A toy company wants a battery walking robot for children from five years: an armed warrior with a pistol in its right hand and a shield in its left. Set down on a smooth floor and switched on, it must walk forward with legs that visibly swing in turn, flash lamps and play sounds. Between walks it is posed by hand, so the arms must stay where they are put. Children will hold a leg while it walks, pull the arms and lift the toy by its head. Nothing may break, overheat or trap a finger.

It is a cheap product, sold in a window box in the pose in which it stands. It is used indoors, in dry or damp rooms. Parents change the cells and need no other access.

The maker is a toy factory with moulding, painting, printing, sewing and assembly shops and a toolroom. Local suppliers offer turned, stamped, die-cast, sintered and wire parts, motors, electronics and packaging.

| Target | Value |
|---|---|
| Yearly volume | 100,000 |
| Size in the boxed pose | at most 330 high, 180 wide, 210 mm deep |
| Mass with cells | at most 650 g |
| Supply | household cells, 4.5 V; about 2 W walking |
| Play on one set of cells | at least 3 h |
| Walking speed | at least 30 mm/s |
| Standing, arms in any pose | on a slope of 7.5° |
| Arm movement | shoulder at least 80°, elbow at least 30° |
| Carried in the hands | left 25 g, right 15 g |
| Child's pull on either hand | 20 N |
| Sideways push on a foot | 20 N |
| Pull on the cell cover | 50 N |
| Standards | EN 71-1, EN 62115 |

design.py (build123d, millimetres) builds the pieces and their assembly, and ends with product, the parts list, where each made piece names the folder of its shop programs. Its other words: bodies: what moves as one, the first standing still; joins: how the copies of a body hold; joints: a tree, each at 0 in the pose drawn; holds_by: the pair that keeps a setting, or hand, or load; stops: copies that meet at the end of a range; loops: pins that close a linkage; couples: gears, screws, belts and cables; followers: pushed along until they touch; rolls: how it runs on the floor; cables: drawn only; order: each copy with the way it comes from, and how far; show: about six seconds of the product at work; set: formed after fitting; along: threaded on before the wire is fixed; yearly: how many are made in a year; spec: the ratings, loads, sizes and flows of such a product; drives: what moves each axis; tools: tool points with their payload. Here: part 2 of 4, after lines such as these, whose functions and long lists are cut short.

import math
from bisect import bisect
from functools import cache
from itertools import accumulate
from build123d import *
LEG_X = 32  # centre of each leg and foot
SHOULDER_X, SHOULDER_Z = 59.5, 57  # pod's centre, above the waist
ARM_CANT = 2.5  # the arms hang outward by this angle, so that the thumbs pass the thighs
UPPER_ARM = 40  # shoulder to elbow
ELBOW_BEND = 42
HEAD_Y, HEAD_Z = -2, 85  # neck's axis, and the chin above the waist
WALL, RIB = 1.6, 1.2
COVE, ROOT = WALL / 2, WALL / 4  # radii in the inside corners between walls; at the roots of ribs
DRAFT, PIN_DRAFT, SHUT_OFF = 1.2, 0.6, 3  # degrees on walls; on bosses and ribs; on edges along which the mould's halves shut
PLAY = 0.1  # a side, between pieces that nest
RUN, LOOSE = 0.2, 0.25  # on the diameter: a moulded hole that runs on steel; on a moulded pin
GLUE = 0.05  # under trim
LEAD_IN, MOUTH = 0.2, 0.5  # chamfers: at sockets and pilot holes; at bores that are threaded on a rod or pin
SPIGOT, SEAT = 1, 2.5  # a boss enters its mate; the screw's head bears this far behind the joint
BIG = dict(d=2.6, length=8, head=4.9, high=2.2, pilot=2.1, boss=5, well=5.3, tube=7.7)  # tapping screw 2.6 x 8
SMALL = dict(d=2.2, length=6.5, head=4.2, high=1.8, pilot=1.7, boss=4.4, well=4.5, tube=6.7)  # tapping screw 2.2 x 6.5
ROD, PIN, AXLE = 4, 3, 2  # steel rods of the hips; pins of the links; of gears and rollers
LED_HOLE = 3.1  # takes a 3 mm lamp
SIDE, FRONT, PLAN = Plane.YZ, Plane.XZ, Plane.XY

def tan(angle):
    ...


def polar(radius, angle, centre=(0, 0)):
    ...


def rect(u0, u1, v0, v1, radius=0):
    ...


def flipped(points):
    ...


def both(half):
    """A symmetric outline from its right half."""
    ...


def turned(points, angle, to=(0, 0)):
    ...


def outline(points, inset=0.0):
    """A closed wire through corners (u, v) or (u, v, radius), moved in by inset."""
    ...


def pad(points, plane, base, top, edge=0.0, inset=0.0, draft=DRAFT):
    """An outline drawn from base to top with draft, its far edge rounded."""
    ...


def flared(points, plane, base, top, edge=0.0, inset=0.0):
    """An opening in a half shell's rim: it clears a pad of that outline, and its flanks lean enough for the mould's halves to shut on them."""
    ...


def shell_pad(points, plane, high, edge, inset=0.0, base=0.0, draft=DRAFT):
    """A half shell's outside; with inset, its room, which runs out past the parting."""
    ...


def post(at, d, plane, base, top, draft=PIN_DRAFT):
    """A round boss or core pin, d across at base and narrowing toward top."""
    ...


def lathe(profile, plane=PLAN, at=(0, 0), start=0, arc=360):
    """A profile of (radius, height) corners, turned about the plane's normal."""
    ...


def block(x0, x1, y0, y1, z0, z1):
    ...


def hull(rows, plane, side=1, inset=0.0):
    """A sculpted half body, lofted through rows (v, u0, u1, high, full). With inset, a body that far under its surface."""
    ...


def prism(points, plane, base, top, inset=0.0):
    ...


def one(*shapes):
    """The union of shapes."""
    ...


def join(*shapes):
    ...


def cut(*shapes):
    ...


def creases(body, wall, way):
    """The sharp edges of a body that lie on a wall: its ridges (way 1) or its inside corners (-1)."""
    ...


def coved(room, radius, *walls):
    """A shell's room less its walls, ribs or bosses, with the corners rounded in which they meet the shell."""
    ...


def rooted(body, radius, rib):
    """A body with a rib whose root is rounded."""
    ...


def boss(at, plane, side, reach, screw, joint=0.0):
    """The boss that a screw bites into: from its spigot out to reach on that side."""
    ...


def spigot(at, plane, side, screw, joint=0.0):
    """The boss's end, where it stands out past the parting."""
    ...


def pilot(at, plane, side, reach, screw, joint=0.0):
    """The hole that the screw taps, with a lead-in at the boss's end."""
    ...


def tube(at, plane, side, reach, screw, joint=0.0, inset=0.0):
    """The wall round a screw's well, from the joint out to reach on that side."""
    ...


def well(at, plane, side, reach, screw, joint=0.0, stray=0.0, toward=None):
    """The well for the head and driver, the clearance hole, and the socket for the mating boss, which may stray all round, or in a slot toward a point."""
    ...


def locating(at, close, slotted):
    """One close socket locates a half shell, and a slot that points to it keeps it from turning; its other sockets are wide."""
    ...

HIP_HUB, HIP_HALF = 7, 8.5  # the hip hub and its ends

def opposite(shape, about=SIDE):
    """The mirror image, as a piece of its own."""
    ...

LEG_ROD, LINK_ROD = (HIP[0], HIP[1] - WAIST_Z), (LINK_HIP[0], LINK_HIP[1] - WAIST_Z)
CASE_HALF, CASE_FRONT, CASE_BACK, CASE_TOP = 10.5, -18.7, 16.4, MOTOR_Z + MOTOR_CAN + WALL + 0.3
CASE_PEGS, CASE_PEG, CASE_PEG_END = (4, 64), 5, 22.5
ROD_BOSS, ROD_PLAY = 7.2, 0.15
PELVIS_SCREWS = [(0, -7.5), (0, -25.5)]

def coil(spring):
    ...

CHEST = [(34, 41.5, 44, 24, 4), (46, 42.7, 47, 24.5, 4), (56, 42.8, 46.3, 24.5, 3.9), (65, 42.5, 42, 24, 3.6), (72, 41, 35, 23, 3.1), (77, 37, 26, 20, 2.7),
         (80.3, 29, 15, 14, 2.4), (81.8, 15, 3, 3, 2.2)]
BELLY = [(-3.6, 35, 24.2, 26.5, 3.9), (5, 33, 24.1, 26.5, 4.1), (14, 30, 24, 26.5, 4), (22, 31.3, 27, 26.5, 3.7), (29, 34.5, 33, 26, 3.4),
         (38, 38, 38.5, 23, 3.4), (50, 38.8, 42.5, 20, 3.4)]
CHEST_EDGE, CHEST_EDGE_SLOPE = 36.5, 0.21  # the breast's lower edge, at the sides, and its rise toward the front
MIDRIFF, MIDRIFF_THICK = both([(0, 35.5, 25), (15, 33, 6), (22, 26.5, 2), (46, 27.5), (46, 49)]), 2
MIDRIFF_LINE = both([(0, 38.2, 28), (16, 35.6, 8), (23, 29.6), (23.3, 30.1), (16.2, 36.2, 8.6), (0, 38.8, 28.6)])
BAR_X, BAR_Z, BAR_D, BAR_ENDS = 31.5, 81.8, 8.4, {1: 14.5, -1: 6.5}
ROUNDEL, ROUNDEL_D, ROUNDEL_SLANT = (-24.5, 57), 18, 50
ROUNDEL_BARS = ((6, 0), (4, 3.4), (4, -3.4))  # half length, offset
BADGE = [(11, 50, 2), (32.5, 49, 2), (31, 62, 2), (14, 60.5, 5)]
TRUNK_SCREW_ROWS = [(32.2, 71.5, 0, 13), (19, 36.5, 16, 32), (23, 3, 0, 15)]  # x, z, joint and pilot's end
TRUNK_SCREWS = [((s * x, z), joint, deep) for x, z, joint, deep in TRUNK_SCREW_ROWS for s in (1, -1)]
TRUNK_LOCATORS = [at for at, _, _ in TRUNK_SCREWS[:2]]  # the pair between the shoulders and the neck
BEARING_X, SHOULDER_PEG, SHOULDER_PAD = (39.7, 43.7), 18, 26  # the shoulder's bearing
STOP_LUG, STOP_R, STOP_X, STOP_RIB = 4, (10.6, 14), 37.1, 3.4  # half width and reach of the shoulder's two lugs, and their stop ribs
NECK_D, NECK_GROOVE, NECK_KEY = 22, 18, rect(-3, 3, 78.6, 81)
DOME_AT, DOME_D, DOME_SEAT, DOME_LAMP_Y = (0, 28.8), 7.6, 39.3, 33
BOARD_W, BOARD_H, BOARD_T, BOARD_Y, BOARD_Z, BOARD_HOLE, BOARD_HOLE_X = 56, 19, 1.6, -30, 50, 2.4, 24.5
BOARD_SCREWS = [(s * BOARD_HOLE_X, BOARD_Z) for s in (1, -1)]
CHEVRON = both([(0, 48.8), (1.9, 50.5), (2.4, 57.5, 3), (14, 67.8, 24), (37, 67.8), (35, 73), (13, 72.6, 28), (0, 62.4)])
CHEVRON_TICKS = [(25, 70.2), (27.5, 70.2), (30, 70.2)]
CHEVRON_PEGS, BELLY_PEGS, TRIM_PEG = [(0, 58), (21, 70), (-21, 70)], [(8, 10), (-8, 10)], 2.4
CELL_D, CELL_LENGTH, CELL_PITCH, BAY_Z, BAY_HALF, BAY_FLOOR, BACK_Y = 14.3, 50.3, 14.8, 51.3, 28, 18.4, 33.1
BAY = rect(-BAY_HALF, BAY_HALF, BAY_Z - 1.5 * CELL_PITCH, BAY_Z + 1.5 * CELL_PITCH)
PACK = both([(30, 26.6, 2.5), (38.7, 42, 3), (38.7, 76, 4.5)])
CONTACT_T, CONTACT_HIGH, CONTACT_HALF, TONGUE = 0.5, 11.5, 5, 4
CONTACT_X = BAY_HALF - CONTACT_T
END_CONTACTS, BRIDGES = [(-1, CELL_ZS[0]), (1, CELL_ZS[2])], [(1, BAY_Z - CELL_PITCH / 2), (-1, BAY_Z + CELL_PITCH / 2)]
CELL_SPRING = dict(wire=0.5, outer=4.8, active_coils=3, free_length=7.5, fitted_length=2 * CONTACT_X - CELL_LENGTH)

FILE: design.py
# Slide switch SPDT 12.7 x 6.9, 3 A: its body and lever (across, along, high), and its three pins
SWITCH_AT, SWITCH_SIZE, SWITCH_LEVER, SWITCH_TRAVEL, SWITCH_PITCH, SWITCH_PIN = (33, 55.5), (6.9, 12.7, 8), (3, 4, 4), 4, 4.7, (1.2, 0.4, 3.2)
SWITCH_Y = BACK_Y - WALL - SWITCH_SIZE[2]
STRAP_WIDE, STRAP_T, STRAP_SLOT, STRAP_PITCH = 6.2, 2, (2, 11.6), 19
STRAP_SCREWS = [(SWITCH_AT[0], SWITCH_AT[1] + s * STRAP_PITCH / 2) for s in (-1, 1)]
DOOR_T, DOOR_HALF, DOOR_SCREW, DOOR_GRIP = 2, 28.6, STRAP_SCREWS[0], (9, 12, 15, 18)
DOOR_HOOKS, DOOR_HOOK_X, HOOK_WIDE, HOOK_T, HOOK_TOE, DOOR_SLIDE = (47.5, 61), -33.8, 7, 1.5, 2.5, 2.7
DOOR_RIB_X, DOOR_RIB_DEEP, DOOR_BEAD = (-27, 24), (4.2, 3), 2.2  # ribs between the cells and along both edges; a bead across the screw's end
# Captive screw M2.5: its thread is driven through the door's smaller hole once, and from then on its waist turns free there
CAPTIVE = dict(d=2.5, pitch=0.45, length=8, thread=3.2, waist=1.8, head=5, high=2.1, hole=2.1, cup=6.4)
DOOR_SEAT = BACK_Y + CAPTIVE["length"] - CAPTIVE["thread"]
INSERT_D, INSERT_LENGTH = 3.5, 4  # heat-set insert M2.5
WIRE_FORKS, FORK_SLOT, FORK_PRONG, FORK_HIGH = [(13.5, 30.5), (13.5, 47)], 1, (1.4, 2.4), 5.5  # on the bay's floor
SPEAKER_AT, SPEAKER_D, SPEAKER_Y = (0, 12.3), 28, 22.2
SPEAKER_WEB = rect(-6, 6, 25.5, 28)  # joins the speaker's seat to the wall of the bay
GRILLE = ((7, -8), (10, -4), (11, 0), (10, 4), (7, 8))  # half length and height of each slot


def trunk_rows(rows, side):
    return [(z, -half, half, front if side > 0 else back, full) for z, half, front, back, full in rows]


@cache
def chest_body(side=1, inset=0.0):
    return hull(trunk_rows(CHEST, side), FRONT, side, inset)


@cache
def belly_body(side=1, inset=0.0):
    rows = trunk_rows(BELLY, side)
    return hull([(rows[0][0] - 1, *rows[0][1:]), *rows[1:]], FRONT, side, inset)


def pack_body(inset=0.0):
    return pad(PACK, FRONT, float(inset > 0), inset - BACK_Y, max(2 - inset, 0), inset, PIN_DRAFT)


def bay_body(grow=0.0):
    """Its corners are rounded, but for the floor's two ends, where the contacts stand."""
    bay = pad(BAY, FRONT, grow - BAY_FLOOR, -40, inset=-grow, draft=-PIN_DRAFT)
    return bay if grow else bay.fillet(COVE, [e for e in bay.edges() if (e @ 0.5).Y < BACK_Y and abs((e % 0.5).Z) < 0.5])


def trunk_bodies(side, inset=0.0):
    """Breast, belly and, on the back, the cell pack."""
    edge, rise = CHEST_EDGE + inset, CHEST_EDGE_SLOPE * (1 if side > 0 else 0.2)
    under = prism([(side * 5, 0), (side * 5, edge - 5 * rise), (-side * 60, edge + 60 * rise), (-side * 60, 0)], SIDE, -50, 50)
    return [chest_body(side, inset) - under, belly_body(side, inset), *([pack_body(inset)] if side < 0 else [])]


def shoulder_bars(side, inset=0.0):
    radius, end = BAR_D / 2 - inset, BAR_ENDS[side] - inset
    nose = radius - 0.5 if side > 0 else 1
    return [lathe([(0, -side * (inset > 0)), (radius + 0.15, -side * (inset > 0)), (radius - 0.1, side * end, nose), (0, side * end)], FRONT,
                  (s * BAR_X, BAR_Z), -90) for s in (1, -1)]


def canted(hand):
    """Tilts what belongs to a shoulder about the pod's centre. hand: 1 the left, -1 the right."""
    centre = Pos(hand * SHOULDER_X, 0, SHOULDER_Z)
    return centre * Rot(0, -hand * ARM_CANT, 0) * centre.inverse()


def trunk_notches(side):
    """Half of each shoulder's bearing and of the hole for the neck; the belly is open below."""
    neck = (NECK_D if side > 0 else NECK_GROOVE) / 2 + PLAY
    flanks = [(neck + along * tan(SHUT_OFF), HEAD_Y + side * along, radius) for along, radius in ((-neck, neck - PLAY), (20, 0))]
    return [*[canted(s) * post((0, SHOULDER_Z), SHOULDER_PEG + 3 * PLAY, SIDE, s * 38, s * 46, 0) for s in (1, -1)],
            pad(rect(-40, 40, -12, BELLY[0][0]), FRONT, -side, side * 32, draft=PIN_DRAFT),
            prism(both(flanks), PLAN, 76, 84)]


def shoulder_seats(side):
    """Inside each shoulder: a flat for the peg's flange, and a stop for each of its lugs."""
    stops = [(*STOP_R, STOP_LUG), (STOP_LUG, STOP_LUG + STOP_RIB, STOP_R[0])]
    flats = [canted(s) * pad(rect(s * BEARING_X[0], s * 50, SHOULDER_Z - 12, SHOULDER_Z + 12), FRONT, -side * 2, side * 45, draft=-PIN_DRAFT) for s in (1, -1)]
    return flats + [canted(s) * pad(rect(s * STOP_X, s * 45, SHOULDER_Z + side * low, SHOULDER_Z + side * high), FRONT, side * start, side * 45,
                                    draft=-PIN_DRAFT) for s in (1, -1) for low, high, start in stops]


def trunk_skin(side):
    midriff = belly_body(side, -MIDRIFF_THICK) & pad(MIDRIFF if side > 0 else rect(-46, 46, MIDRIFF[3][1], 49), FRONT, -side, side * 50)
    pads = [canted(s) * (post((0, SHOULDER_Z), SHOULDER_PAD, SIDE, s * 40, s * BEARING_X[1], 20) & block(-50, 50, 0, -side * 20, 0, 90)) for s in (1, -1)]
    return [*trunk_bodies(side), midriff], [*shoulder_bars(side), *pads]


def front_holes():
    """For the belly's lamp and the pegs of the trim."""
    return [post(DOME_AT, LED_HOLE + 0.1, FRONT, 25, 40), *[post(at, TRIM_PEG + 0.3, FRONT, 20, 50) for at in BELLY_PEGS],
            *[post(at, TRIM_PEG + 0.4, FRONT, 28, 50) for at in CHEVRON_PEGS]]


def make_trunk_front():
    bodies, fittings = trunk_skin(1)
    inner = [*shoulder_seats(1), *[boss(at, FRONT, 1, 50, BIG, joint) for at, joint, _ in TRUNK_SCREWS]]
    inner += [post((0, z), CASE_PEG + 2.6, FRONT, PLAY - CASE_FRONT, 50, -PIN_DRAFT) for z in CASE_PEGS]
    inner += [post(at, SMALL["boss"], FRONT, -BOARD_Y, 50, -PIN_DRAFT) for at in BOARD_SCREWS]
    inner.append(post(DOME_AT, 5.6, FRONT, DOME_LAMP_Y - 4, 45, -PIN_DRAFT))
    ring = post(ROUNDEL, ROUNDEL_D, FRONT, 25, 50, -1) - post(ROUNDEL, ROUNDEL_D - 1.6, FRONT, 24, 51, 1)
    leaves = [pad(turned(rect(-long, long, v - 0.7, v + 0.7, 0.6), ROUNDEL_SLANT, ROUNDEL), FRONT, 25, 50, draft=-PIN_DRAFT) for long, v in ROUNDEL_BARS]
    badge = pad(BADGE, FRONT, 25, 50, draft=-1) - pad(BADGE, FRONT, 24, 51, inset=0.5, draft=1)
    with BuildPart() as front:
        for body in bodies:
            join(body)
        cut(*[tool - chest_body(1, 0.4) for tool in (ring, badge, *leaves)])
        cut(prism(MIDRIFF_LINE, FRONT, 25, 50) - belly_body(1, 0.4 - MIDRIFF_THICK))
        join(*fittings)
        cut(one(*trunk_bodies(1, WALL)).cut(*inner))
        cut(*trunk_notches(1), *shoulder_bars(1, WALL))
        join(*[spigot(at, FRONT, 1, BIG) for at, joint, _ in TRUNK_SCREWS if not joint])
        cut(*[pilot(at, FRONT, 1, deep, BIG, joint) for at, joint, deep in TRUNK_SCREWS])
        cut(*[post((0, z), CASE_PEG + PLAY, FRONT, 18, deep) for z, deep in zip(CASE_PEGS, (CASE_PEG_END + PLAY, 38))])
        cut(*[post(at, SMALL["pilot"] + 0.05, FRONT, -BOARD_Y - 1, 42) for at in BOARD_SCREWS])
        cut(*front_holes())
    return front.part


def grille():
    return [prism(rect(-long, long, SPEAKER_AT[1] + v - 1, SPEAKER_AT[1] + v + 1, 0.7), FRONT, -SPEAKER_Y - 0.5, -30) for long, v in GRILLE]


def hook_slots():
    """Each hook of the door drops into a slot, and slides under the skin."""
    half, deep = HOOK_WIDE / 2 + PLAY, BACK_Y - WALL - HOOK_T - 3 * PLAY
    return [block(DOOR_HOOK_X, DOOR_HOOK_X + HOOK_T + DOOR_SLIDE + 3 * PLAY, deep, 36, z - half, z + half) for z in DOOR_HOOKS]


def back_windows():
    """Slots for the speaker, the switch's lever, the door's hooks and the contacts' tongues."""
    (x, z), across, along = SWITCH_AT, SWITCH_LEVER[0] / 2 + 0.4, (SWITCH_LEVER[1] + SWITCH_TRAVEL) / 2 + 0.4
    tongues = [block(s * (CONTACT_X - PLAY), s * BAY_HALF, BAY_FLOOR - 3, BAY_FLOOR + 1, v - TONGUE / 2 - PLAY, v + TONGUE / 2 + PLAY)
               for s, v in END_CONTACTS + BRIDGES]
    return [*grille(), *hook_slots(), *tongues, block(x - across, x + across, BACK_Y - 2, 36, z - along, z + along)]


def make_trunk_back():
    """With the cell bay, the speaker's seat, the switch's pocket between the two bosses of its strap, and two forks for the wires."""
    bodies, fittings = trunk_skin(-1)
    (x, z), across, along = SWITCH_AT, SWITCH_SIZE[0] / 2 + PLAY, SWITCH_SIZE[1] / 2 + 2 * PLAY
    bay = rooted(block(-45, 45, BACK_Y - WALL, 36, 20, 82), COVE, bay_body(WALL))  # its walls, rounded into the pack's back
    inner = [*shoulder_seats(-1), bay, *[tube(at, FRONT, -1, 36, BIG, joint) for at, joint, _ in TRUNK_SCREWS]]
    inner += [post(SPEAKER_AT, SPEAKER_D + 2.6, FRONT, 2 - SPEAKER_Y, -30, -PIN_DRAFT), pad(SPEAKER_WEB, FRONT, 2 - SPEAKER_Y, -30, draft=-PIN_DRAFT),
              pad(rect(29, 40, DOOR_SCREW[1] - 3, z - along), FRONT, -SWITCH_Y, -36, draft=-PIN_DRAFT),
              post(STRAP_SCREWS[1], SMALL["boss"], FRONT, -SWITCH_Y, -36, -PIN_DRAFT),
              pad(rect(x - 1, x + 1, z + along, TRUNK_SCREW_ROWS[0][1]), FRONT, -SWITCH_Y - 0.5, -36, draft=-PIN_DRAFT)]
    inner += [pad(rect(u, math.copysign(42, u), v - 2, v + 3.5), FRONT, -9, -36, draft=-PIN_DRAFT) for (u, v), _, _ in TRUNK_SCREWS[:2]]  # webs to the wall
    inner += [block(s * 7, s * 8.2, CASE_BACK, 20, 31, 43) for s in (1, -1)]  # pads that hold the gear case in its sockets
    (wide, long), floor = FORK_PRONG, WALL - BAY_FLOOR
    prongs = [pad(rect(u + s * FORK_SLOT / 2, u + s * (FORK_SLOT / 2 + wide), v - long / 2, v + long / 2), FRONT, floor - 0.5, floor + FORK_HIGH, 0.4,
                  draft=PIN_DRAFT) for u, v in WIRE_FORKS for s in (1, -1)]
    dividers = [pad(rect(-24, 24, v - WALL / 2, v + WALL / 2), FRONT, 0.5 - BAY_FLOOR, -2.5 - BAY_FLOOR) for _, v in BRIDGES]
    with BuildPart() as back:
        for body in bodies:
            join(body)
        join(*fittings, *[post(at, BIG["tube"] + 1.1, FRONT, -2, -BACK_Y) for at, _, _ in TRUNK_SCREWS[:2]])
        cut(one(*trunk_bodies(-1, WALL)).cut(*inner))
        cut(*trunk_notches(-1), *shoulder_bars(-1, WALL), coved(bay_body(), ROOT, *dividers))
        cut(pad(rect(x - across, x, z - along + PLAY, z + along - PLAY), FRONT, WALL - BACK_Y, floor + 1, draft=-PIN_DRAFT))
        join(*[tube(at, FRONT, -1, 2, BIG, joint) for at, joint, _ in TRUNK_SCREWS if joint],
             pad(NECK_KEY, FRONT, -HEAD_Y - 6.5, -20, draft=-PIN_DRAFT) & chest_body(-1, 0.5))
        join(*prongs)
        cut(*[well(at, FRONT, -1, 20 if joint else 36, BIG, joint, **locating(at, *TRUNK_LOCATORS)) for at, joint, _ in TRUNK_SCREWS])
        cut(lathe([(0, 19), (SPEAKER_D / 2 + PLAY, 19), (SPEAKER_D / 2 + PLAY, SPEAKER_Y), (12.2, SPEAKER_Y), (12, SPEAKER_Y + 1.4), (0, SPEAKER_Y + 2.7)],
                  FRONT.reverse(), (SPEAKER_AT[0], -SPEAKER_AT[1])))
        cut(*back_windows(), post(DOOR_SCREW, INSERT_D, FRONT, -BACK_Y - 1, INSERT_LENGTH - BACK_Y, 0))
        cut(*[post(at, SMALL["pilot"] + 0.05, FRONT, 1 - SWITCH_Y, WALL - BACK_Y) for at in STRAP_SCREWS])
    return back.part


def make_switch_strap():
    """Screwed across the switch's base, it takes the thumb's push."""
    with BuildPart() as strap:
        with BuildSketch():
            RectangleRounded(STRAP_PITCH + SMALL["boss"] + 0.2, STRAP_WIDE, 2)
            RectangleRounded(*STRAP_SLOT[::-1], 0.5, mode=Mode.SUBTRACT)
            with GridLocations(STRAP_PITCH, 1, 2, 1):
                Circle(SMALL["d"] / 2 + PLAY, mode=Mode.SUBTRACT)
        extrude(amount=-STRAP_T)
    return strap.part


def make_cell_door():
    """A ribbed plate: two hooks slide under the pack's skin, and a captive screw, whose thread draws back into a cup, holds the other end.."""
    (x, z), low, high, face = DOOR_SCREW, BAY[0][1], BAY[2][1], BACK_Y + DOOR_T
    edge, under, ear = DOOR_HOOK_X + PLAY, BACK_Y - WALL - PLAY, x + CAPTIVE["cup"] / 2 + 0.3
    first, last = DOOR_HOOKS[0] - HOOK_WIDE / 2 - 1.2, DOOR_HOOKS[1] + HOOK_WIDE / 2 + 1.2
    plate = [(-DOOR_HALF, low - 1, 1), (DOOR_HALF, low - 1, 1), (DOOR_HALF, z - 9, 3), (ear, z - 3.5, 3), (ear, z + 4.8, 2), (DOOR_HALF, z + 4.8, 1),
             (DOOR_HALF, high + 1, 1), (-DOOR_HALF, high + 1, 1), (-DOOR_HALF, last, 1), (edge, last, 1), (edge, first, 1), (-DOOR_HALF, first, 1)]
    toe = DOOR_HOOK_X - HOOK_TOE
    hook = [(edge + HOOK_T + 0.05, BACK_Y + 0.5), (edge + HOOK_T, under - HOOK_T), (toe, under - HOOK_T), (toe, under - 0.3), (toe + 0.4, under), (edge, under),
            (edge + 0.03, BACK_Y + 0.5)]
    ribs = [(v, DOOR_RIB_DEEP[0]) for _, v in BRIDGES] + [(v, DOOR_RIB_DEEP[1]) for v in (low + RIB / 2 + PLAY, high - RIB / 2 - PLAY)]
    with BuildPart() as door:
        join(pad(plate, FRONT, -BACK_Y, -face, 0.6))
        join(*[prism(hook, PLAN, v - HOOK_WIDE / 2, v + HOOK_WIDE / 2) for v in DOOR_HOOKS])
        join(*[pad(rect(*DOOR_RIB_X, v - RIB / 2, v + RIB / 2), FRONT, -BACK_Y - 0.5, deep - BACK_Y, draft=PIN_DRAFT) for v, deep in ribs])
        join(*[pad(rect(u - 0.6, u + 0.6, BAY_Z - 8, BAY_Z + 8, 0.5), FRONT, 0.5 - face, -face - 0.6) for u in DOOR_GRIP])
        join(pad(rect(DOOR_HALF - 2.6, DOOR_HALF - 0.8, low, high, 0.8), FRONT, 0.5 - face, -face - DOOR_BEAD, 0.5),
             pad(rect(DOOR_HALF - 2, x, z - 1, z + 1), FRONT, 0.5 - face, 0.6 - face - DOOR_BEAD), post(DOOR_SCREW, CAPTIVE["cup"], FRONT, 1 - face, -DOOR_SEAT, 2))
        cut(post(DOOR_SCREW, CAPTIVE["d"] + 0.5, FRONT, 1 - BACK_Y, -BACK_Y - CAPTIVE["thread"] - 2 * PLAY), post(DOOR_SCREW, CAPTIVE["hole"], FRONT, -30, -40, 0))
    return door.part


def contact_outline(half, tongue):
    """A contact and its tongue, in the plane of the strip."""
    return both([(TONGUE / 2, -tongue), (TONGUE / 2, 0), (half, 0), (half, CONTACT_HIGH, 2)])


def contact(half, tab):
    """The tongue passes through the bay's floor and is bent over behind it."""
    inner, outer, axis = TONGUE_BEND, TONGUE_BEND + CONTACT_T, (-TONGUE_STRAIGHT, TONGUE_BEND + CONTACT_T)
    with BuildPart() as bent:
        add(prism(contact_outline(half, TONGUE_STRAIGHT), PLAN, 0, CONTACT_T))
        add(lathe(rect(inner, outer, -TONGUE / 2, TONGUE / 2), SIDE, axis, 180, 90))
        add(block(-TONGUE / 2, TONGUE / 2, axis[0] - inner, axis[0] - outer, outer, outer + tab))
    return bent.part


TONGUE_STRAIGHT, TONGUE_BEND = 1.4, 0.25
END_CONTACT, BRIDGE_CONTACT = (CONTACT_HALF, 3.2), (CONTACT_HALF + CELL_PITCH / 2, 2)  # half width, and length of the bent tab
TAG_HOLE, TAG_HOLE_FROM_BEND = 1.2, 1.6
TAG = (0, -TONGUE_STRAIGHT - TONGUE_BEND - CONTACT_T, TONGUE_BEND + CONTACT_T + TAG_HOLE_FROM_BEND)


def make_end_contact():
    with BuildPart() as end:
        join(contact(*END_CONTACT))
        cut(post((0, TAG[2]), TAG_HOLE, FRONT, 0, 5, 0))
    return end.part


def make_bridge_contact():
    return contact(*BRIDGE_CONTACT)


def make_cell_spring():
    return coil(CELL_SPRING)


def make_chevron():
    """The V across the breast, on three pegs."""
    with BuildPart() as chevron:
        join(chest_body(1, -1.3) & pad(CHEVRON, FRONT, 8, 55, inset=-0.3, draft=PIN_DRAFT))
        join(*[pad(turned(rect(-0.5, 0.5, -1.6, 1.6, 0.4), -12, at), FRONT, 15, 45, draft=0) & chest_body(1, -1.7) for at in CHEVRON_TICKS])
        cut(chest_body(1, -GLUE))
        join(*[(post(at, TRIM_PEG + 0.2, FRONT, 50, 28) & chest_body(1, -0.6)) - chest_body(1, 2.5) for at in CHEVRON_PEGS])
    return chevron.part


BELLY_PANEL = both([(40, -1), (40, 26), (22, 25.9, 2), (14.8, 32.4, 6), (0, 34.9, 25)])
BELLY_PLATE = both([(11.5, -0.8), (12, 19, 2), (17, 29, 1), (14, 32, 4), (0, 34.4, 25)])
BELLY_GROOVES, TURRET_D = (4, 9, 14, 18.5, 22.5), 12.4
BELLY_DIMPLES, DIMPLE_D = [(12.5, 26), (-12.5, 26)], 2
BELLY_MARKS = ((7, 21), (7, 19), (11, 15), (5, 11), (5, 7), (5, 3))  # half length and height of the middle's grooves


def make_belly_panel():
    """Ribbed flanks and a raised middle, with the turret that holds the dome."""
    grooves = [pad(rect(-40, 40, z - 0.15, z + 0.15), FRONT, -1, 40, draft=-PIN_DRAFT) for z in BELLY_GROOVES]
    marks = [pad(rect(-u, u, z - 0.3, z + 0.3), FRONT, 20, 40, draft=-PIN_DRAFT) for u, z in BELLY_MARKS]
    dimples = [post(at, DIMPLE_D, FRONT, 25, 40, -PIN_DRAFT) - belly_body(1, -1.2) for at in BELLY_DIMPLES]
    with BuildPart() as panel:
        join(belly_body(1, -1.4) & pad(BELLY_PANEL, FRONT, 0.2, 45, draft=PIN_DRAFT))
        cut(*[g - belly_body(1, -1.05) for g in grooves])
        join((belly_body(1, -2.1) & pad(BELLY_PLATE, FRONT, 10, 45, draft=PIN_DRAFT)).cut(*[m - belly_body(1, -1.7) for m in marks]))
        cut(*dimples)
        join(post(DOME_AT, TURRET_D, FRONT, 25, DOME_SEAT + 1.2, 2) & pad(BELLY_PANEL, FRONT, 0.2, 45, inset=0.05, draft=PIN_DRAFT))
        cut(belly_body(1, -GLUE))
        cut(post(DOME_AT, DOME_D + 1.4, FRONT, 25, DOME_SEAT), post(DOME_AT, DOME_D + PLAY, FRONT, 30, 45, 0))
        join(*[post(at, TRIM_PEG + 0.15, FRONT, 25, 21.2) for at in BELLY_PEGS])
    return panel.part


def make_belly_dome():
    """A clear cap over the belly's lamp; its flange lies behind the panel, and has a flat in which the gate's vestige is sunk."""
    r = DOME_D / 2
    with BuildPart() as dome:
        join(lathe([(r - 1.1, -1), (r + 0.4, -1), (r + 0.4, 0), (r, 0), (r - 0.1, 5.4, r - 0.4), (0, 5.4), (0, 4.3), (r - 1.2, 4.3, r - 1.5)], FRONT))
        cut(block(-r, r, -1, 2, -r - 1, -r - PLAY / 2))
    return dome.part


COLLAR_D, COLLAR_LOW, COLLAR_SEAM = 34, 82, (0.4, 0.3)  # its seam: wide, deep
BIB = both([(0, -41), (18.5, -30), (19.5, -15), (18, -1)])


def make_collar():
    """The neck ring with its bib, which lies on the breast."""
    with BuildPart() as collar:
        join(chest_body(1, -1.1) & prism(BIB, PLAN, 55, 90))
        join(lathe([(0, 72), (COLLAR_D / 2 + 0.2, 72), (COLLAR_D / 2, HEAD_Z), (0, HEAD_Z)], PLAN, (0, HEAD_Y), 90))
        cut(post((0, HEAD_Y), COLLAR_D - 2.8, PLAN, 70, HEAD_Z - 1.4), post((0, HEAD_Y), NECK_D + 2 * PLAY, PLAN, 70, 90, 0))
        cut(chest_body(1, -GLUE), block(-30, 30, -1.5, 30, 60, COLLAR_LOW))
        cut(*[block(s * (COLLAR_D / 2 - COLLAR_SEAM[1]), s * 18, -1, COLLAR_SEAM[0] - 1, COLLAR_LOW - 1, 90) for s in (1, -1)])
    return collar.part


# ---------------------------------------------------------------- pelvis (origin at the waist)
PELVIS = both([(5, -31.5, 2.5), (11, -23.5, 2), (45.6, -23.5, 1.8), (45, -5, 7), (31.5, -1.8, 20)])
PELVIS_ROOM = [(u, v, max(r, 3)) for u, v, r in PELVIS]
THIGH_SLOT = 12.2  # half the opening for a thigh, at the seam
PELVIS_PLAN = both([(0, -28.8, 100), (46.5, -22, 12), (46.5, 28.5, 5), (0, 30.5, 200)])
BUCKLE, BUCKLE_LINE = both([(8.5, -22.5, 1), (10, -13, 8), (9, -5, 1)]), -13.4
ROD_SEAT_X, ROD_SEAT_T, ROD_FORK_X, ROD_SEAT_Y = LEG_X + HIP_HALF + 2 * PLAY, 2.6, 18, LEG_ROD[0] - 5


@cache
def pelvis_body(side, inset=0.0, cove=0.0):
    """Bowed in plan; its hips fall away toward the front corners. With cove, its room has round corners."""
    body = shell_pad(PELVIS_ROOM if cove else PELVIS, FRONT, side * 34, 0, inset) & prism(PELVIS_PLAN, PLAN, -40, 5, inset)
    if cove:
        body = body.fillet(cove, [e for e in creases(body, body, 1) if -side * (e @ 0.5).Y > 0])
    return body & lathe([(0, -40), (53 - inset, -40), (51.5 - inset, -6 - inset * 0.6, 7 - inset), (30, 3 - inset), (0, 3 - inset)], PLAN, (0, 8),
                        90) if side > 0 else body


def pelvis_notches(side):
    """The opening round the belly, and one for each thigh."""
    reach = 15.5 if side > 0 else 23
    floor = pad(rect(-25, 25, -9, BELLY[0][0] - 0.9), FRONT, -side * 2, side * 32, draft=-PIN_DRAFT)
    thighs = [pad(rect(x - THIGH_SLOT, x + THIGH_SLOT, -28, -19), FRONT, -side, side * reach, draft=SHUT_OFF) for x in (LEG_X, -LEG_X)]
    return [belly_body(side, -PLAY) - floor, *thighs]


def rod_seats():
    """In the back half, on each side: two ledges that hold the end of the legs' rod and keep the leg on it, and a fork round the gear case's boss."""
    y, z = LEG_ROD
    gap = (ROD + RUN) / 2 - (32 - y) * tan(PIN_DRAFT)
    ledges = [pad(rect(s * (ROD_SEAT_X - 0.15), s * 47, z + t * gap, z + t * (gap + ROD_SEAT_T)), FRONT, -32, -ROD_SEAT_Y, MOUTH, draft=PIN_DRAFT)
              for s in (1, -1) for t in (1, -1)]
    slot = [(0, z - ROD_BOSS / 2 - 0.2), (y + ROD_BOSS / 2, z - ROD_BOSS / 2, 3.4), (y + ROD_BOSS / 2, z + ROD_BOSS / 2, 3.4), (0, z + ROD_BOSS / 2 + 0.2)]
    forks = [pad(rect(s * ROD_FORK_X, s * (ROD_FORK_X + WALL + 0.3), -25, 0), FRONT, -32, -ROD_SEAT_Y, MOUTH, draft=PIN_DRAFT)
             - prism(slot, SIDE, -30, 30) for s in (1, -1)]
    return ledges, forks


def pelvis_half(side):
    wide = RIB / 2 if side > 0 else 2
    tie = pad(rect(-wide, wide, -33, PELVIS_SCREWS[1][1]), FRONT, side * 0.5, side * 32, draft=-PIN_DRAFT)
    room = pelvis_body(side, WALL, COVE)
    if side < 0:
        ledges, forks = rod_seats()
        room = coved(room, ROOT, *forks).cut(*ledges)
    with BuildPart() as pelvis:
        join(pelvis_body(side))
        if side > 0:
            join(pad(BUCKLE, FRONT, 26.4, 29, 0.6) - block(-12, 12, -28.6, -30, BUCKLE_LINE - 0.2, BUCKLE_LINE + 0.2))
        cut(room.cut(*[(boss if side > 0 else tube)(at, FRONT, side, 32, SMALL) for at in PELVIS_SCREWS], tie))
        cut(*pelvis_notches(side))
        if side > 0:
            join(*[spigot(at, FRONT, side, SMALL) for at in PELVIS_SCREWS])
            cut(*[pilot(at, FRONT, side, 15, SMALL) for at in PELVIS_SCREWS])
        else:
            cut(*[well(at, FRONT, side, 32, SMALL) for at in PELVIS_SCREWS])
    return pelvis.part


def make_pelvis_front():
    return pelvis_half(1)


def make_pelvis_back():
    return pelvis_half(-1)


def make_board():
    """The bare board."""
    with BuildPart() as board:
        with BuildSketch():
            Rectangle(BOARD_W, BOARD_H)
            with Locations((BOARD_HOLE_X, 0), (-BOARD_HOLE_X, 0)):
                Circle(BOARD_HOLE / 2, mode=Mode.SUBTRACT)
        extrude(amount=BOARD_T)
    return board.part


# ---------------------------------------------------------------- head (origin on the neck's axis, at the chin)
JAW_R, CHEEK_R, BROW_R, SKULL_R = 21.5, 24, 25.8, 24.2
BROW_Z, CROWN_Z = (24, 34), 52
VISOR_R, FACEPLATE_BACK = 22, 11.2
FACEPLATE = both([(7.5, 0.4), (9.8, 11.5, 1), (19.5, 13.1), (20.1, 20.3), (9, 16.3, 20), (3, 15.6), (0, 11)])
FACE_RECESS = both([(7.6, -3), (9.9, 11.4, 1), (19.7, 12.9, 0.5), (20.3, BROW_Z[0])])
MOUTH_RIBS = (-3.8, 0, 3.8)
NOSE = [(0, 11.6), (3.3, 19.5), (2.6, 23.8), (0, 26), (-2.6, 23.8), (-3.3, 19.5)]
BEZEL_Z, BEZEL_SEAT = 34.5, 24
BEZEL = both([(5, -9.5), (9.3, 0.5), (4.3, 9.5)])
BEZEL_EYE = both([(2.4, -5.2), (4.7, 0.3), (2.2, 6.2)])
BROW_SLOTS = [[(9.5, 25.8), (14.3, 25.8), (14.8, 31.2), (11, 31.2)], [(19.3, 25.8), (22, 25.8), (22.4, 31.4), (20.2, 31.4)]]
JAW_PLATE, JAW_PLATE_T = [(6, 1.5), (18.5, 2.5, 1), (21.3, 9, 1), (21, 12.2, 0.6), (6, 13)], 0.8
CRESTS = [(9, 22.6, 44), (17.5, 17.6, 42)]  # x, radius about the skull's centre, and the angle from upright at which each rib ends
CREST_Z, CREST_D = 29.5, 4
HEAD_SCREWS = [(11, 8), (-11, 8)]
# The ear's peg stands clear of the ear's walls; its flanks lean away from the helmet's seam, like its windows in both halves
EAR_PEG_Y, EAR_PEG_Z, EAR_PEG_HALF = (-1.5, 0, 4.5), 20, 2.1
EAR_PEG = [(y, EAR_PEG_Z - s * (EAR_PEG_HALF - abs(y) * tan(SHUT_OFF))) for s in (1, -1) for y in EAR_PEG_Y[::s]]


def helmet_profile(inset=0.0):
    w, (low, high) = inset, BROW_Z
    brow = [(CHEEK_R, low), (BROW_R - 0.8, low + 0.1), (BROW_R, high), (SKULL_R, high + 0.2)] if not inset else [(CHEEK_R - w + 0.6, high)]
    return [(0, w - 0.8), (JAW_R - w, w + 0.9), (CHEEK_R - w, 15, 20), *brow, (SKULL_R - 1.5 - w, CROWN_Z - 2.5 - w, 16.5 - w), (2.5, CROWN_Z + 0.25 - w),
            (0, CROWN_Z + 0.25 - w)]


def helmet_body(side, inset=0.0):
    over = 3 * (inset > 0)
    return lathe(helmet_profile(inset), PLAN, start=(180 if side > 0 else 0) - over, arc=180 + 2 * over)


def jaw_round(radius):
    return lathe([(0, -9), (radius - 2.8, -9), (radius, 15, 20), (radius, 35), (0, 35)], start=90)


def face_recess(grow=0.0):
    return pad(FACE_RECESS, FRONT, 8, 30, inset=-grow, draft=-PIN_DRAFT) - jaw_round(VISOR_R - grow)


def bezel_pad(inset=0.0):
    return pad(turned(BEZEL, 0, (0, BEZEL_Z)), FRONT, 5, BEZEL_SEAT - inset, inset=inset - 0.4)


def neck_peg(side, inset=0.0):
    """The grooved peg by which the trunk holds the head.."""
    r, groove = NECK_D / 2, NECK_GROOVE / 2
    profile = [(0, 1), (r, 1), (r, -2.5), (groove, -2.7), (groove, -6.9), (r, -7.1), (r, -8.4), (0, -8.75)]
    return lathe(profile, PLAN, start=180 if side > 0 else 0, arc=180)


def crests(side):
    """Ribs over the skull from front to back, with round ends."""
    ribs, half = [], CREST_D / 2
    for x, radius, end in CRESTS:
        for s in (1, -1):
            profile = [(radius - 6, s * x - half - 0.5), (radius + half, s * x - half + 0.1, half - 0.3), (radius + half, s * x + half - 0.1, half - 0.3),
                       (radius - 6, s * x + half + 0.5)]
            nose = polar(radius, 90 + side * end, (0, CREST_Z))
            ribs.append(lathe(profile, SIDE, (0, CREST_Z), 90 if side > 0 else 90 - end, end))
            ribs.append(lathe([(0, side * -6), (half + 0.2, side * -6), (half + 0.1, side * half, half - 0.1), (0, side * half)], FRONT.offset(-nose[0]),
                              (s * x, nose[1])))
    return ribs


def helmet_notches():
    return [post((0, 0), 15, PLAN, -12, 3, 0), prism(EAR_PEG, SIDE, -30, 30, -GLUE)]


def make_helmet_front():
    hexagon_room = bezel_pad(WALL)
    nose = Solid.make_loft([FRONT * Pos(0, 0, h) * outline([(u * across, 19.5 + (v - 19.5) * up) for u, v in NOSE])
                            for h, across, up in ((21, 1, 1), (25.5, 0.9, 0.97), (27.5, 0.25, 0.85))], ruled=True)
    with BuildPart() as helmet:
        join(helmet_body(1), neck_peg(1))
        for rib in crests(1):
            join(rib)
        join(bezel_pad())
        join(*[jaw_round(CHEEK_R + JAW_PLATE_T) & pad(plate, FRONT, 6, 30, draft=PIN_DRAFT) for plate in (JAW_PLATE, flipped(JAW_PLATE))])
        cut(face_recess(), pad(turned(BEZEL, 0, (0, BEZEL_Z)), FRONT, BEZEL_SEAT, 30, inset=-PLAY, draft=-DRAFT))
        cut(*[pad(slot, FRONT, 5, 30, draft=-PIN_DRAFT) - lathe([(0, 20), (BROW_R - 1.7, 20), (BROW_R - 0.6, 34), (0, 34)], start=90) for points in BROW_SLOTS
              for slot in (points, flipped(points))])
        join(nose)
        cut((helmet_body(1, WALL) + hexagon_room).cut(face_recess(WALL), *[boss(at, FRONT, 1, 30, BIG) for at in HEAD_SCREWS]))
        join(*[spigot(at, FRONT, 1, BIG) for at in HEAD_SCREWS])
        cut(*helmet_notches(), *[pilot(at, FRONT, 1, 13, BIG) for at in HEAD_SCREWS], post((0, BEZEL_Z), LED_HOLE, FRONT, 20, 26, 0))
    return helmet.part


def make_helmet_back():
    with BuildPart() as helmet:
        join(helmet_body(-1), neck_peg(-1))
        for rib in crests(-1):
            join(rib)
        cut(helmet_body(-1, WALL).cut(*[tube(at, FRONT, -1, 30, BIG) for at in HEAD_SCREWS]))
        cut(*helmet_notches(), *[well(at, FRONT, -1, 26, BIG) for at in HEAD_SCREWS], prism(turned(NECK_KEY, 0, (0, -HEAD_Z)), FRONT, -5, -12, -1.5 * PLAY))
    return helmet.part


def make_faceplate():
    """Lies in the helmet's face, under the visor; three ribs stand for a mouth."""
    with BuildPart() as plate:
        join(jaw_round(CHEEK_R + 0.2) & pad(FACEPLATE, FRONT, FACEPLATE_BACK, 30, draft=PIN_DRAFT))
        join(*[pad(turned(rect(-0.6, 0.6, -4, 4, 0.5), -u, (u, 7)), FRONT, 15, 30) & jaw_round(CHEEK_R + 0.7) for u in MOUTH_RIBS])
        cut(jaw_round(VISOR_R + GLUE))
    return plate.part


def make_bezel():
    """The six-sided rim round the forehead's lamp."""
    with BuildPart() as bezel:
        join(pad(BEZEL, FRONT, 0, 2.2, 0.6), pad(BEZEL_EYE, FRONT, 1, 2.9, inset=-1.8, draft=10))
        cut(pad(BEZEL_EYE, FRONT, 3, -0.1, draft=28))
        cut(prism([(0, -8.2), (2.9, -10.7), (-2.9, -10.7)], FRONT, -1, 4))  # the nose's tip
    return bezel.part


EAR, EAR_X = [(-4.5, 11, 2.5), (3, 11, 2.5), (10.5, 19, 2.5), (10.5, 29.5, 2.5), (-5.5, 29.5, 2.5)], 34
HORN_X = 29
HORN_ROOT = [(-3.5, 27, 2.4), (7.5, 27, 2.4), (8.5, 41, 2.4), (-3, 41, 2.4)]

HORN, HORN_OUT = [(-4.5, 38, 2.6), (9, 38, 2.6), (5.4, 63.5, 2.5), (-0.6, 63.5, 2.5)], 36.2
HORN_LEAN = [(18, 28.8), (HORN_X, 29.2), (HORN_X, 40), (32.8, 65), (18, 65)]  # x, z of the gap between head and horn
HORN_ROOM = [(-1, 31.5, 1.5), (5.5, 31.5, 1.5), (6.8, 41, 1.5), (3.9, 61.5, 1.2), (0.9, 61.5, 1.2), (-2.3, 41, 1.5)]
HORN_RINGS, HORN_LINES = (31.5, 33.5, 35.5), ((43, 15), (59, 0))  # heights; heights and slopes
EAR_BOSS, EAR_SLOTS, EAR_LINES = (3, 20), (15, 17.5, 20, 22.5, 25), (90, 240)  # the lines run out from the boss


def ear_bodies(inset=0.0):
    return [shell_pad(EAR, SIDE, EAR_X, 1.8, inset, 20), shell_pad(HORN_ROOT, SIDE, EAR_X - 0.3, 2, inset, HORN_X),
            shell_pad(HORN, SIDE, HORN_OUT, 2.2, inset, HORN_X)]


def round_helmet(grow):
    return lathe([(r + grow * bool(r), *rest) for r, *rest in helmet_profile()], start=180)


def make_left_ear():
    """Ear block and horn, hollow toward the head."""
    horn_room = shell_pad(HORN_ROOM, SIDE, HORN_OUT - WALL, 0.6, base=HORN_X - 1)
    with BuildPart() as ear:
        join(*ear_bodies(), post(EAR_BOSS, 5, SIDE, EAR_X - 1, EAR_X + 1.8, 3))
        cut(*[pad(rect(-9, 12, z - 0.3, z + 0.3), SIDE, HORN_X - 1, 38, draft=-2) - ear_bodies(0.3)[1] for z in HORN_RINGS])
        cut(*[pad(turned(rect(-12, 12, -0.25, 0.25), slope, (2, z)), SIDE, HORN_X - 1, 38, draft=-2) - ear_bodies(0.3)[2] for z, slope in HORN_LINES])
        cut(*[pad(rect(-7, -3, z - 0.4, z + 0.4), SIDE, 27, 36, draft=-1) - ear_bodies(0.3)[0] for z in EAR_SLOTS])
        cut(*[prism(turned(rect(3, 8.2, -0.25, 0.25), way, EAR_BOSS), SIDE, EAR_X - 0.3, 36) for way in EAR_LINES])
        cut(prism(HORN_LEAN, FRONT, -15, 15))
        cut(ear_bodies(WALL)[0], horn_room - pad(rect(-9, 12, 30, 40), SIDE, HORN_X + 1.2, 40, draft=-DRAFT), post(EAR_BOSS, 2.4, SIDE, EAR_X + 0.3, 38, -3))
        cut(round_helmet(PLAY))
        join(pad(EAR_PEG, SIDE, EAR_X - 0.8, 21.5, draft=PIN_DRAFT, inset=-0.08))
    return ear.part


def make_right_ear():
    return opposite(make_left_ear())


# ---------------------------------------------------------------- shoulders and upper arms (origin at the shoulder; drawn for the left arm, +x is outward)
POD_R, POD_IN = 23, 15.6
LENS_SEAT, LENS_D, LENS_TIP, LENS_FLUTES, RIM_NOTCHES = 11.5, 25.6, 19.5, 12, 24
GEM_ANGLES, GEM_LONG, GEM_WIDE, GEM_R = [90 + 45 * (k - 2.5) for k in range(6)], 11.6, 8, 25.5
POD_SCREWS = [(14.8, 2), (-14.8, 2)]
POD_LAMP, POD_WINDOW, PEG_BORE = (0, 2.4), rect(-2.5, 2.5, -4.6, -0.8, 0.5), 11.4  # the window passes the pistol's plug
FLANGE_D, FLANGE_X = 21, (BEARING_X[0] - SHOULDER_X - 3 * PLAY, STOP_X - SHOULDER_X)
LUG_BEVEL = (1.2, 3)  # clears the curve of the trunk's wall
# The shoulder's peg and stops take 70 N at the fist; the elbow and its link are made for 20 N.
FRICTION_RING = (15, 1.8)  # O-ring: bore, cord; squeezed to 1.5, it holds 0.3 N m against the arm's 0.035
RING_X = sum(BEARING_X) / 2 - SHOULDER_X
ARM_HALF, ARM_DEEP = 9.5, 12.5
ARM_PEGS, PEG, PEG_FOOT, PEG_CORE = [(6, -14.5), (-6, -14.5)], 4, 5.6, 2
ELBOW = (0, -UPPER_ARM)
ARM = [(-ARM_DEEP, -UPPER_ARM - ARM_DEEP, ARM_DEEP - 0.1), (ARM_DEEP, -UPPER_ARM - ARM_DEEP, ARM_DEEP - 0.1), (ARM_DEEP, -8, 6.5), (-ARM_DEEP, -8, 6.5)]
KNUCKLE, KNUCKLE_HALF, KNUCKLE_R = turned([(-8, 7.4, 1.8), (-24, 6.4, 8.5), (-23.6, -7, 10), (-18, -14, 1.8), (-8, -6, 1.8)], 0, ELBOW), 6, 24.4
ELBOW_RING, ELBOW_RING_X = 11, 12.3
ELBOW_TRAVEL = 37  # the elbow straightens by this much
ELBOW_PIVOT, ELBOW_O_RING, ELBOW_SQUEEZED = 5, (5, 2), 1.55  # it holds 0.1 N m against the forearm's 0.02
TONGUE_HALF, TONGUE_WIDE = 1.2, 8.5  # the elbow link
ELBOW_JOINT, FOREARM_JOINT = -TONGUE_HALF - ELBOW_SQUEEZED, -TONGUE_HALF - PLAY / 2  # where each screw's two bosses meet
FOREARM_SCREW, FOREARM_PIN, FOREARM_PIN_D = (-22.5, -5), (-33.3, -7.4), 3.6
TONGUE_ANGLE = math.degrees(math.atan2(FOREARM_SCREW[1], FOREARM_SCREW[0]))


def pod_body(side, inset=0.0):
    """A barrel; the outer half is dished for the lens."""
    w, base = inset, -float(inset > 0)
    if side < 0:
        return lathe([(0, -base), (POD_R - w, -base), (POD_R - 0.2 - w, w / 2 - 10, 15 - w), (13 - w / 4, w + 0.4 - POD_IN), (0, w - 0.3 - POD_IN)], SIDE,
                     start=-90)
    barrel = lathe([(0, base), (POD_R - w, base), (POD_R - 0.2 - w, 9.3 - w / 2, 17 - w), (13 - 0.57 * w, 16.2 - 0.82 * w), (0, 16.2 - 0.82 * w)], SIDE,
                   start=-90)
    return barrel - lathe([(0, LENS_SEAT - w), (LENS_D / 2 + PLAY + w / 2, LENS_SEAT - w), (19 + w / 2, 18.5 - w), (0, 18.5 - w)], SIDE, start=-90)


def gem_plane(angle):
    """At the pod's centre, facing outward to a gem's place on the seam."""
    return Plane((0, 0, 0), (1, 0, 0), (0, *polar(1, angle)))


def gem_outline():
    return rect(-GEM_WIDE / 2, GEM_WIDE / 2, -GEM_LONG / 2, GEM_LONG / 2, GEM_WIDE / 2 - 0.1)


def arm_body(side, inset=0.0):
    return shell_pad(ARM, SIDE, side * ARM_HALF, 6, inset)


def pod_notches(side):
    """Half windows for the gems, and the mouth for the upper arm."""
    return [*[prism(gem_outline(), gem_plane(a), 19, 27, -PLAY) for a in GEM_ANGLES], flared(ARM, SIDE, -side * 0.5, side * (ARM_HALF + PLAY), 6, -PLAY)]


def peg_foot(at, side, face, reach):
    """The foot of a peg: from the face of the piece that it holds out to the wall."""
    return post(at, PEG_FOOT, SIDE, side * (face + PLAY), side * reach, -PIN_DRAFT)


def peg(at, side, face):
    return post(at, PEG, SIDE, side * (face + 0.5), side * (face - WALL - 0.4))


def peg_core(at, side, face, end):
    return post(at, PEG_CORE, SIDE, side * (face - WALL - 1), side * end)


def make_pod_outer():
    room = pod_body(1, WALL).solid()
    room = room.fillet(COVE, [e for e in creases(room, room, 1) if (e @ 0.5).X > LENS_SEAT - WALL])
    with BuildPart() as pod:
        join(pod_body(1))
        cut(*[Rot(360 * k / RIM_NOTCHES, 0, 0) * prism([(12.4, 13.6), (14.7, 15.5), (15, 13.6)], PLAN, -0.35, 0.35) for k in range(RIM_NOTCHES)])
        cut(room.cut(*[boss(at, SIDE, 1, 16, SMALL) for at in POD_SCREWS], *[peg_foot(at, 1, ARM_HALF, 16) for at in ARM_PEGS]))
        cut(*pod_notches(1), post((0, 0), 19, SIDE, 8, 13, 0))
        join(*[spigot(at, SIDE, 1, SMALL) for at in POD_SCREWS], *[peg(at, 1, ARM_HALF) for at in ARM_PEGS])
        cut(*[pilot(at, SIDE, 1, 9.5, SMALL) for at in POD_SCREWS], *[peg_core(at, 1, ARM_HALF, 12) for at in ARM_PEGS])
    return pod.part


def make_pod_inner():
    """With the hollow peg that turns in the trunk: a groove for the friction ring, a flange and two stop lugs."""
    r, groove, (near, far) = SHOULDER_PEG / 2, FRICTION_RING[0] / 2 + 1.5 * PLAY, FLANGE_X
    journal = [(0, 1 - POD_IN), (r, 1 - POD_IN), (r, RING_X + 1.2), (groove, RING_X + 1.1, 0.5), (groove, RING_X - 1.1, 0.5), (r, RING_X - 1.2), (r, near + 0.08),
               (FLANGE_D / 2, near), (FLANGE_D / 2, far), (0, far)]
    lug = [(far, 7), (far, STOP_R[1]), (near - LUG_BEVEL[0], STOP_R[1]), (near, STOP_R[1] - LUG_BEVEL[1]), (near, 7)]
    with BuildPart() as pod:
        join(pod_body(-1), lathe(journal, SIDE, start=180))
        join(*[prism([(x, s * z) for x, z in lug], FRONT, -STOP_LUG, STOP_LUG) for s in (1, -1)])
        cut(pod_body(-1, WALL).cut(*[tube(at, SIDE, -1, 18, SMALL) for at in POD_SCREWS], *[peg_foot(at, -1, ARM_HALF, 16) for at in ARM_PEGS]))
        cut(*pod_notches(-1), post((0, 0), PEG_BORE, SIDE, far - 1, -POD_IN))
        join(*[peg(at, -1, ARM_HALF) for at in ARM_PEGS])
        cut(*[peg_core(at, -1, ARM_HALF, 12.4) for at in ARM_PEGS])
        cut(*[well(at, SIDE, -1, 17, SMALL) for at in POD_SCREWS], post(POD_LAMP, LED_HOLE, SIDE, -17, -13, 0), prism(POD_WINDOW, SIDE, -17, -13))
    return pod.part


def make_lens():
    """A fluted clear cone with a button at its tip."""
    tip, r = LENS_TIP - LENS_SEAT, LENS_D / 2
    with BuildPart() as lens:
        join(lathe([(9.3, 0), (r, 0), (r, 1.2), (10.4, 1.6), (5.4, tip - 0.8), (3.4, tip - 0.8), (3.2, tip), (2.2, tip), (2, tip - 0.5), (0, tip - 0.5),
                    (0, tip - 2.1), (4.6, tip - 2.1)], SIDE))
        join(*[Rot(360 * (k + 0.5) / LENS_FLUTES, 0, 0) * prism([(1, 10), (1, 11.2), (2, 10.9), (tip - 1.1, 6.2), (tip - 1.6, 5.5)], PLAN, -0.5, 0.5)
               for k in range(LENS_FLUTES)])
    return lens.part


def make_gem_ring():
    """Six oval gems on one clear band, which lies inside the pod's seam."""
    band = (POD_R - WALL - 1.3, POD_R - WALL - 0.15)
    with BuildPart() as ring:
        join(lathe([(band[0] + 0.1, -2.5), (band[1] - 0.1, -2.5), (band[1], 0), (band[1] - 0.1, 2.5), (band[0] + 0.1, 2.5), (band[0], 0)], SIDE,
                   start=GEM_ANGLES[0] - 10, arc=GEM_ANGLES[-1] - GEM_ANGLES[0] + 20))
        for a in GEM_ANGLES:
            join(pad(gem_outline(), gem_plane(a), band[0] + 0.1, GEM_R, 3.7, draft=0))
    return ring.part


def elbow_ends():
    """The way that the elbow link points at each end of its travel, and which of its edges leads there."""
    bent = TONGUE_ANGLE + 90 - ELBOW_BEND
    return (bent, -1), (bent + ELBOW_TRAVEL, 1)


def elbow_slot(side):
    """Where the elbow link leaves the upper arm; its two ends are the elbow's stops."""
    first, last = (turned([(7, s * TONGUE_WIDE / 2), (17, s * TONGUE_WIDE / 2)], a, ELBOW) for a, s in elbow_ends())
    return prism([*first, *last[::-1]], SIDE, -side, side * (TONGUE_HALF + (PLAY if side > 0 else 1.8)))


def arm_bodies(side, inset=0.0):
    return [arm_body(side, inset), shell_pad(KNUCKLE, SIDE, side * KNUCKLE_HALF, 1.2, inset)]


def arm_notches(side):
    return [elbow_slot(side), post((0, 0), 6, PLAN, -11, -6, 0)]


@cache
def upper_arm_half(side):
    """The screw through the elbow's ring squeezes a friction ring against the elbow link."""
    hub = post(ELBOW, 7.8 if side > 0 else 8.6, SIDE, TONGUE_HALF if side > 0 else ELBOW_JOINT, side * 12, -PIN_DRAFT)
    stops = [pad(turned(rect(7.5, 14, s * (TONGUE_WIDE / 2 - 0.2), s * (TONGUE_WIDE / 2 + 2.4)), a, ELBOW), SIDE, -side * 2, side * 12, draft=-PIN_DRAFT)
             for a, s in elbow_ends()]
    with BuildPart() as arm:
        join(*arm_bodies(side), pad(rect(-ELBOW_RING / 2, ELBOW_RING / 2, ELBOW[1] - ELBOW_RING / 2, ELBOW[1] + ELBOW_RING / 2, 5.4), SIDE, side * 8.2,
                                    side * ELBOW_RING_X, 1.2))
        cut(one(*arm_bodies(side, WALL)).cut(hub, *stops))
        cut(*arm_notches(side), *[post(at, PEG + 2 * PLAY, SIDE, side * 6, side * 11, 0) for at in ARM_PEGS])
        if side > 0:
            join(post(ELBOW, ELBOW_PIVOT, SIDE, 2, ELBOW_JOINT), post(ELBOW, SMALL["boss"], SIDE, 0, ELBOW_JOINT - SPIGOT + PLAY, 0))
            cut(pilot(ELBOW, SIDE, 1, 10, SMALL, ELBOW_JOINT), post(ELBOW, 6, SIDE, ELBOW_RING_X - 0.8, 14, -20))
        else:
            cut(well(ELBOW, SIDE, -1, 14, SMALL, ELBOW_JOINT), post(ELBOW, 6.5, SIDE, 1.5 - ELBOW_RING_X, -14, -5))
    return arm.part


def make_left_arm_outer():
    return upper_arm_half(1)


def make_left_arm_inner():
    return upper_arm_half(-1)


def make_right_arm_outer():
    return opposite(upper_arm_half(1))


def make_right_arm_inner():
    return opposite(upper_arm_half(-1))


# ---------------------------------------------------------------- forearms, fists and pistol (origin at the elbow; the forearm points to -y)
WRIST_Y, FOREARM_HALF = -44, {1: 15, -1: 13.2}
FOREARM = [(10, -15.4, 4), (WRIST_Y, -15.8, 5), (WRIST_Y, 13, 2.5), (-15, 14.5, 5)]
FOREARM_ROUND = [(-FOREARM_HALF[-1] - 0.1, -16, 6), (FOREARM_HALF[1] + 0.1, -16, 9), (FOREARM_HALF[1] + 0.1, 14.6, 6), (-FOREARM_HALF[-1] - 0.1, 14.6, 6)]
FOREARM_GROOVES = (-31, -33, -39)
ELBOW_NOTCH = 7
GUARD, GUARD_FACE, GUARD_X = [(-40, -12), (-11, -12), (-14, 9), (-35, 10)], [(-31, -7), (-20, -7), (-20, 1), (-29, 1)], 19.5
WRIST, WRIST_WALL = rect(-6.5, 6.5, -8, 6), 2.6  # x, z of the fist's neck, and the wall that holds it
PALM, PALM_HALF = rect(-71.8, WRIST_Y - PLAY, -16.6, 11.8, 8.4), {1: 13, -1: 13.3}
FINGER_TOP, FINGER_PITCH, FINGER_TIP, FINGER_SETBACKS = 12.2, 7.3, -73.8, (1.6, 0, 0.4, 2)
HAND_RIBS, FINGER_CREASE = (-7.5, -2, 3.5), -66
THUMB = [([(-62, -2, 5.5), (-45, -2, 5.5), (-45, 11, 5.5), (-62, 10, 5.5)], 15.8), ([(-70, -7.5, 5.5), (-56, -7.5, 5.5), (-56, 5.5, 5.5), (-70, 4.5, 5.5)], 17),
         ([(-58.5, -15, 5.5), (-45, -14, 5.5), (-45, -1, 5.5), (-58.5, -1, 5.5)], 15)]
GRIP, GRIP_HALF, GRIP_PEG = rect(-66.5, -53.5, -3, 22, 1.8), 4.6, (-60, 2)  # inside the fist
SHIELD_TILT, SHIELD_AT = 5, (-76, 135)  # y, z of its crest
STEM_AT, STEM, STEM_END = (12.5, -9), (7, 9), 31  # the shield's stem


def make_elbow_link():
    """Fast in the forearm, it turns on the upper arm's pivot.."""
    with BuildPart() as link:
        with BuildSketch(SIDE):
            SlotCenterPoint((FOREARM_PIN[0] / 2, FOREARM_PIN[1] / 2), FOREARM_PIN, TONGUE_WIDE)
            Circle(4.7)
            with Locations(FOREARM_SCREW):
                Circle(SMALL["boss"] / 2 + PLAY, mode=Mode.SUBTRACT)
            with Locations(FOREARM_PIN):
                Circle(FOREARM_PIN_D / 2 + PLAY, mode=Mode.SUBTRACT)
            Circle((ELBOW_PIVOT + LOOSE) / 2, mode=Mode.SUBTRACT)
        extrude(amount=TONGUE_HALF, both=True)
    return link.part


def forearm_bodies(side, inset=0.0):
    shell = shell_pad(FOREARM, SIDE, side * FOREARM_HALF[side], 2, inset) & pad(FOREARM_ROUND, FRONT, 50, -15, inset=inset - 0.4, draft=0.5)
    if side < 0:
        return [shell]
    return [shell, Solid.make_loft([SIDE * Pos(0, 0, x - inset) * outline(points, inset * 0.7)
                                    for points, x in ((GUARD, FOREARM_HALF[1] - 2.7), (GUARD_FACE, GUARD_X))], ruled=True)]


def forearm_notches(side):
    """Room for the upper arm, its ring and its knuckle, and the hole for the wrist."""
    reach = ARM_DEEP + 0.4
    behind = [(-reach, -reach, reach - 0.1), (20, -reach), *turned([(25, 0), (25, reach)], ELBOW_BEND),
              (*polar(reach / math.cos(math.radians(45 - ELBOW_BEND / 2)), 135 + ELBOW_BEND / 2), reach - 0.1)]
    ring = 2 * (ELBOW_NOTCH + (FOREARM_HALF[side] + 1) * tan(SHUT_OFF)) + PLAY
    return [flared(behind, SIDE, -side, side * (ARM_HALF + 0.3), 4), post((0, 0), ring, SIDE, -side, side * 18, SHUT_OFF),
            flared([(-5, 5), polar(KNUCKLE_R + 0.4, 160), polar(KNUCKLE_R + 0.6, 142), polar(KNUCKLE_R + 0.4, 120)], SIDE, -side, side * (KNUCKLE_HALF + 0.3)),
            pad(rect(WRIST_Y - 2, WRIST_Y + 4, WRIST[0][1], WRIST[2][1]), SIDE, -side, side * (WRIST[1][0] + PLAY), inset=-PLAY - tan(SHUT_OFF), draft=SHUT_OFF)]


@cache
def forearm_half(side):
    joint = FOREARM_JOINT
    if side > 0:
        inner = [post(FOREARM_SCREW, 6.6, SIDE, -joint, 22, -PIN_DRAFT), post(FOREARM_PIN, 4.8, SIDE, -joint, 22, -PIN_DRAFT)]
    else:
        inner = [tube(FOREARM_SCREW, SIDE, -1, 16, SMALL, joint), post(FOREARM_PIN, 6.2, SIDE, joint, -16, -PIN_DRAFT)]
    # Ribs brace both bosses; they stop short of the wires and of the knuckle.
    start = TONGUE_HALF + (0.4 if side > 0 else 2.4)
    near, far, spine = (pad(turned(rect(low, 20, -RIB / 2, RIB / 2), way, at), SIDE, side * start, side * 22, draft=-PIN_DRAFT)
                        for at, way, low in ((FOREARM_SCREW, 270, -22), (FOREARM_PIN, 270, -24), (FOREARM_PIN, TONGUE_ANGLE + 180, 0)))
    knuckle = block(0, side * (KNUCKLE_HALF + 0.6), FOREARM_SCREW[0] - RIB, FOREARM_SCREW[0] + RIB, FOREARM_SCREW[1], 25)
    wrist = pad(rect(WRIST_Y - 1, WRIST_Y + WRIST_WALL, -18, 16), SIDE, -side * 2, side * 16, draft=-PIN_DRAFT)
    room = coved(coved(one(*forearm_bodies(side, WALL)), COVE, wrist), ROOT, near - knuckle, far)
    shell, *guard = forearm_bodies(side)
    with BuildPart() as forearm:
        join(shell)
        cut(*[pad(rect(y - 0.25, y + 0.25, -20, 20), SIDE, -side, side * 18, draft=-PIN_DRAFT) - forearm_bodies(side, 0.4)[0] for y in FOREARM_GROOVES])
        for plate in guard:
            join(plate)
        cut(room.cut(*inner, spine))
        cut(*forearm_notches(side))
        if side > 0:
            join(post(FOREARM_SCREW, SMALL["boss"] + 0.05, SIDE, 2, joint - SPIGOT + PLAY), post(FOREARM_PIN, FOREARM_PIN_D, SIDE, 2, -3.5))
            cut(pilot(FOREARM_SCREW, SIDE, 1, 14, SMALL, joint))
        else:
            cut(well(FOREARM_SCREW, SIDE, -1, 16, SMALL, joint), post(FOREARM_PIN, FOREARM_PIN_D + PLAY, SIDE, 0, -12))
    return forearm.part


def make_left_forearm_outer():
    return forearm_half(1)


def make_left_forearm_inner():
    return forearm_half(-1)


def make_right_forearm_outer():
    return opposite(forearm_half(1))


def make_right_forearm_inner():
    return opposite(forearm_half(-1))
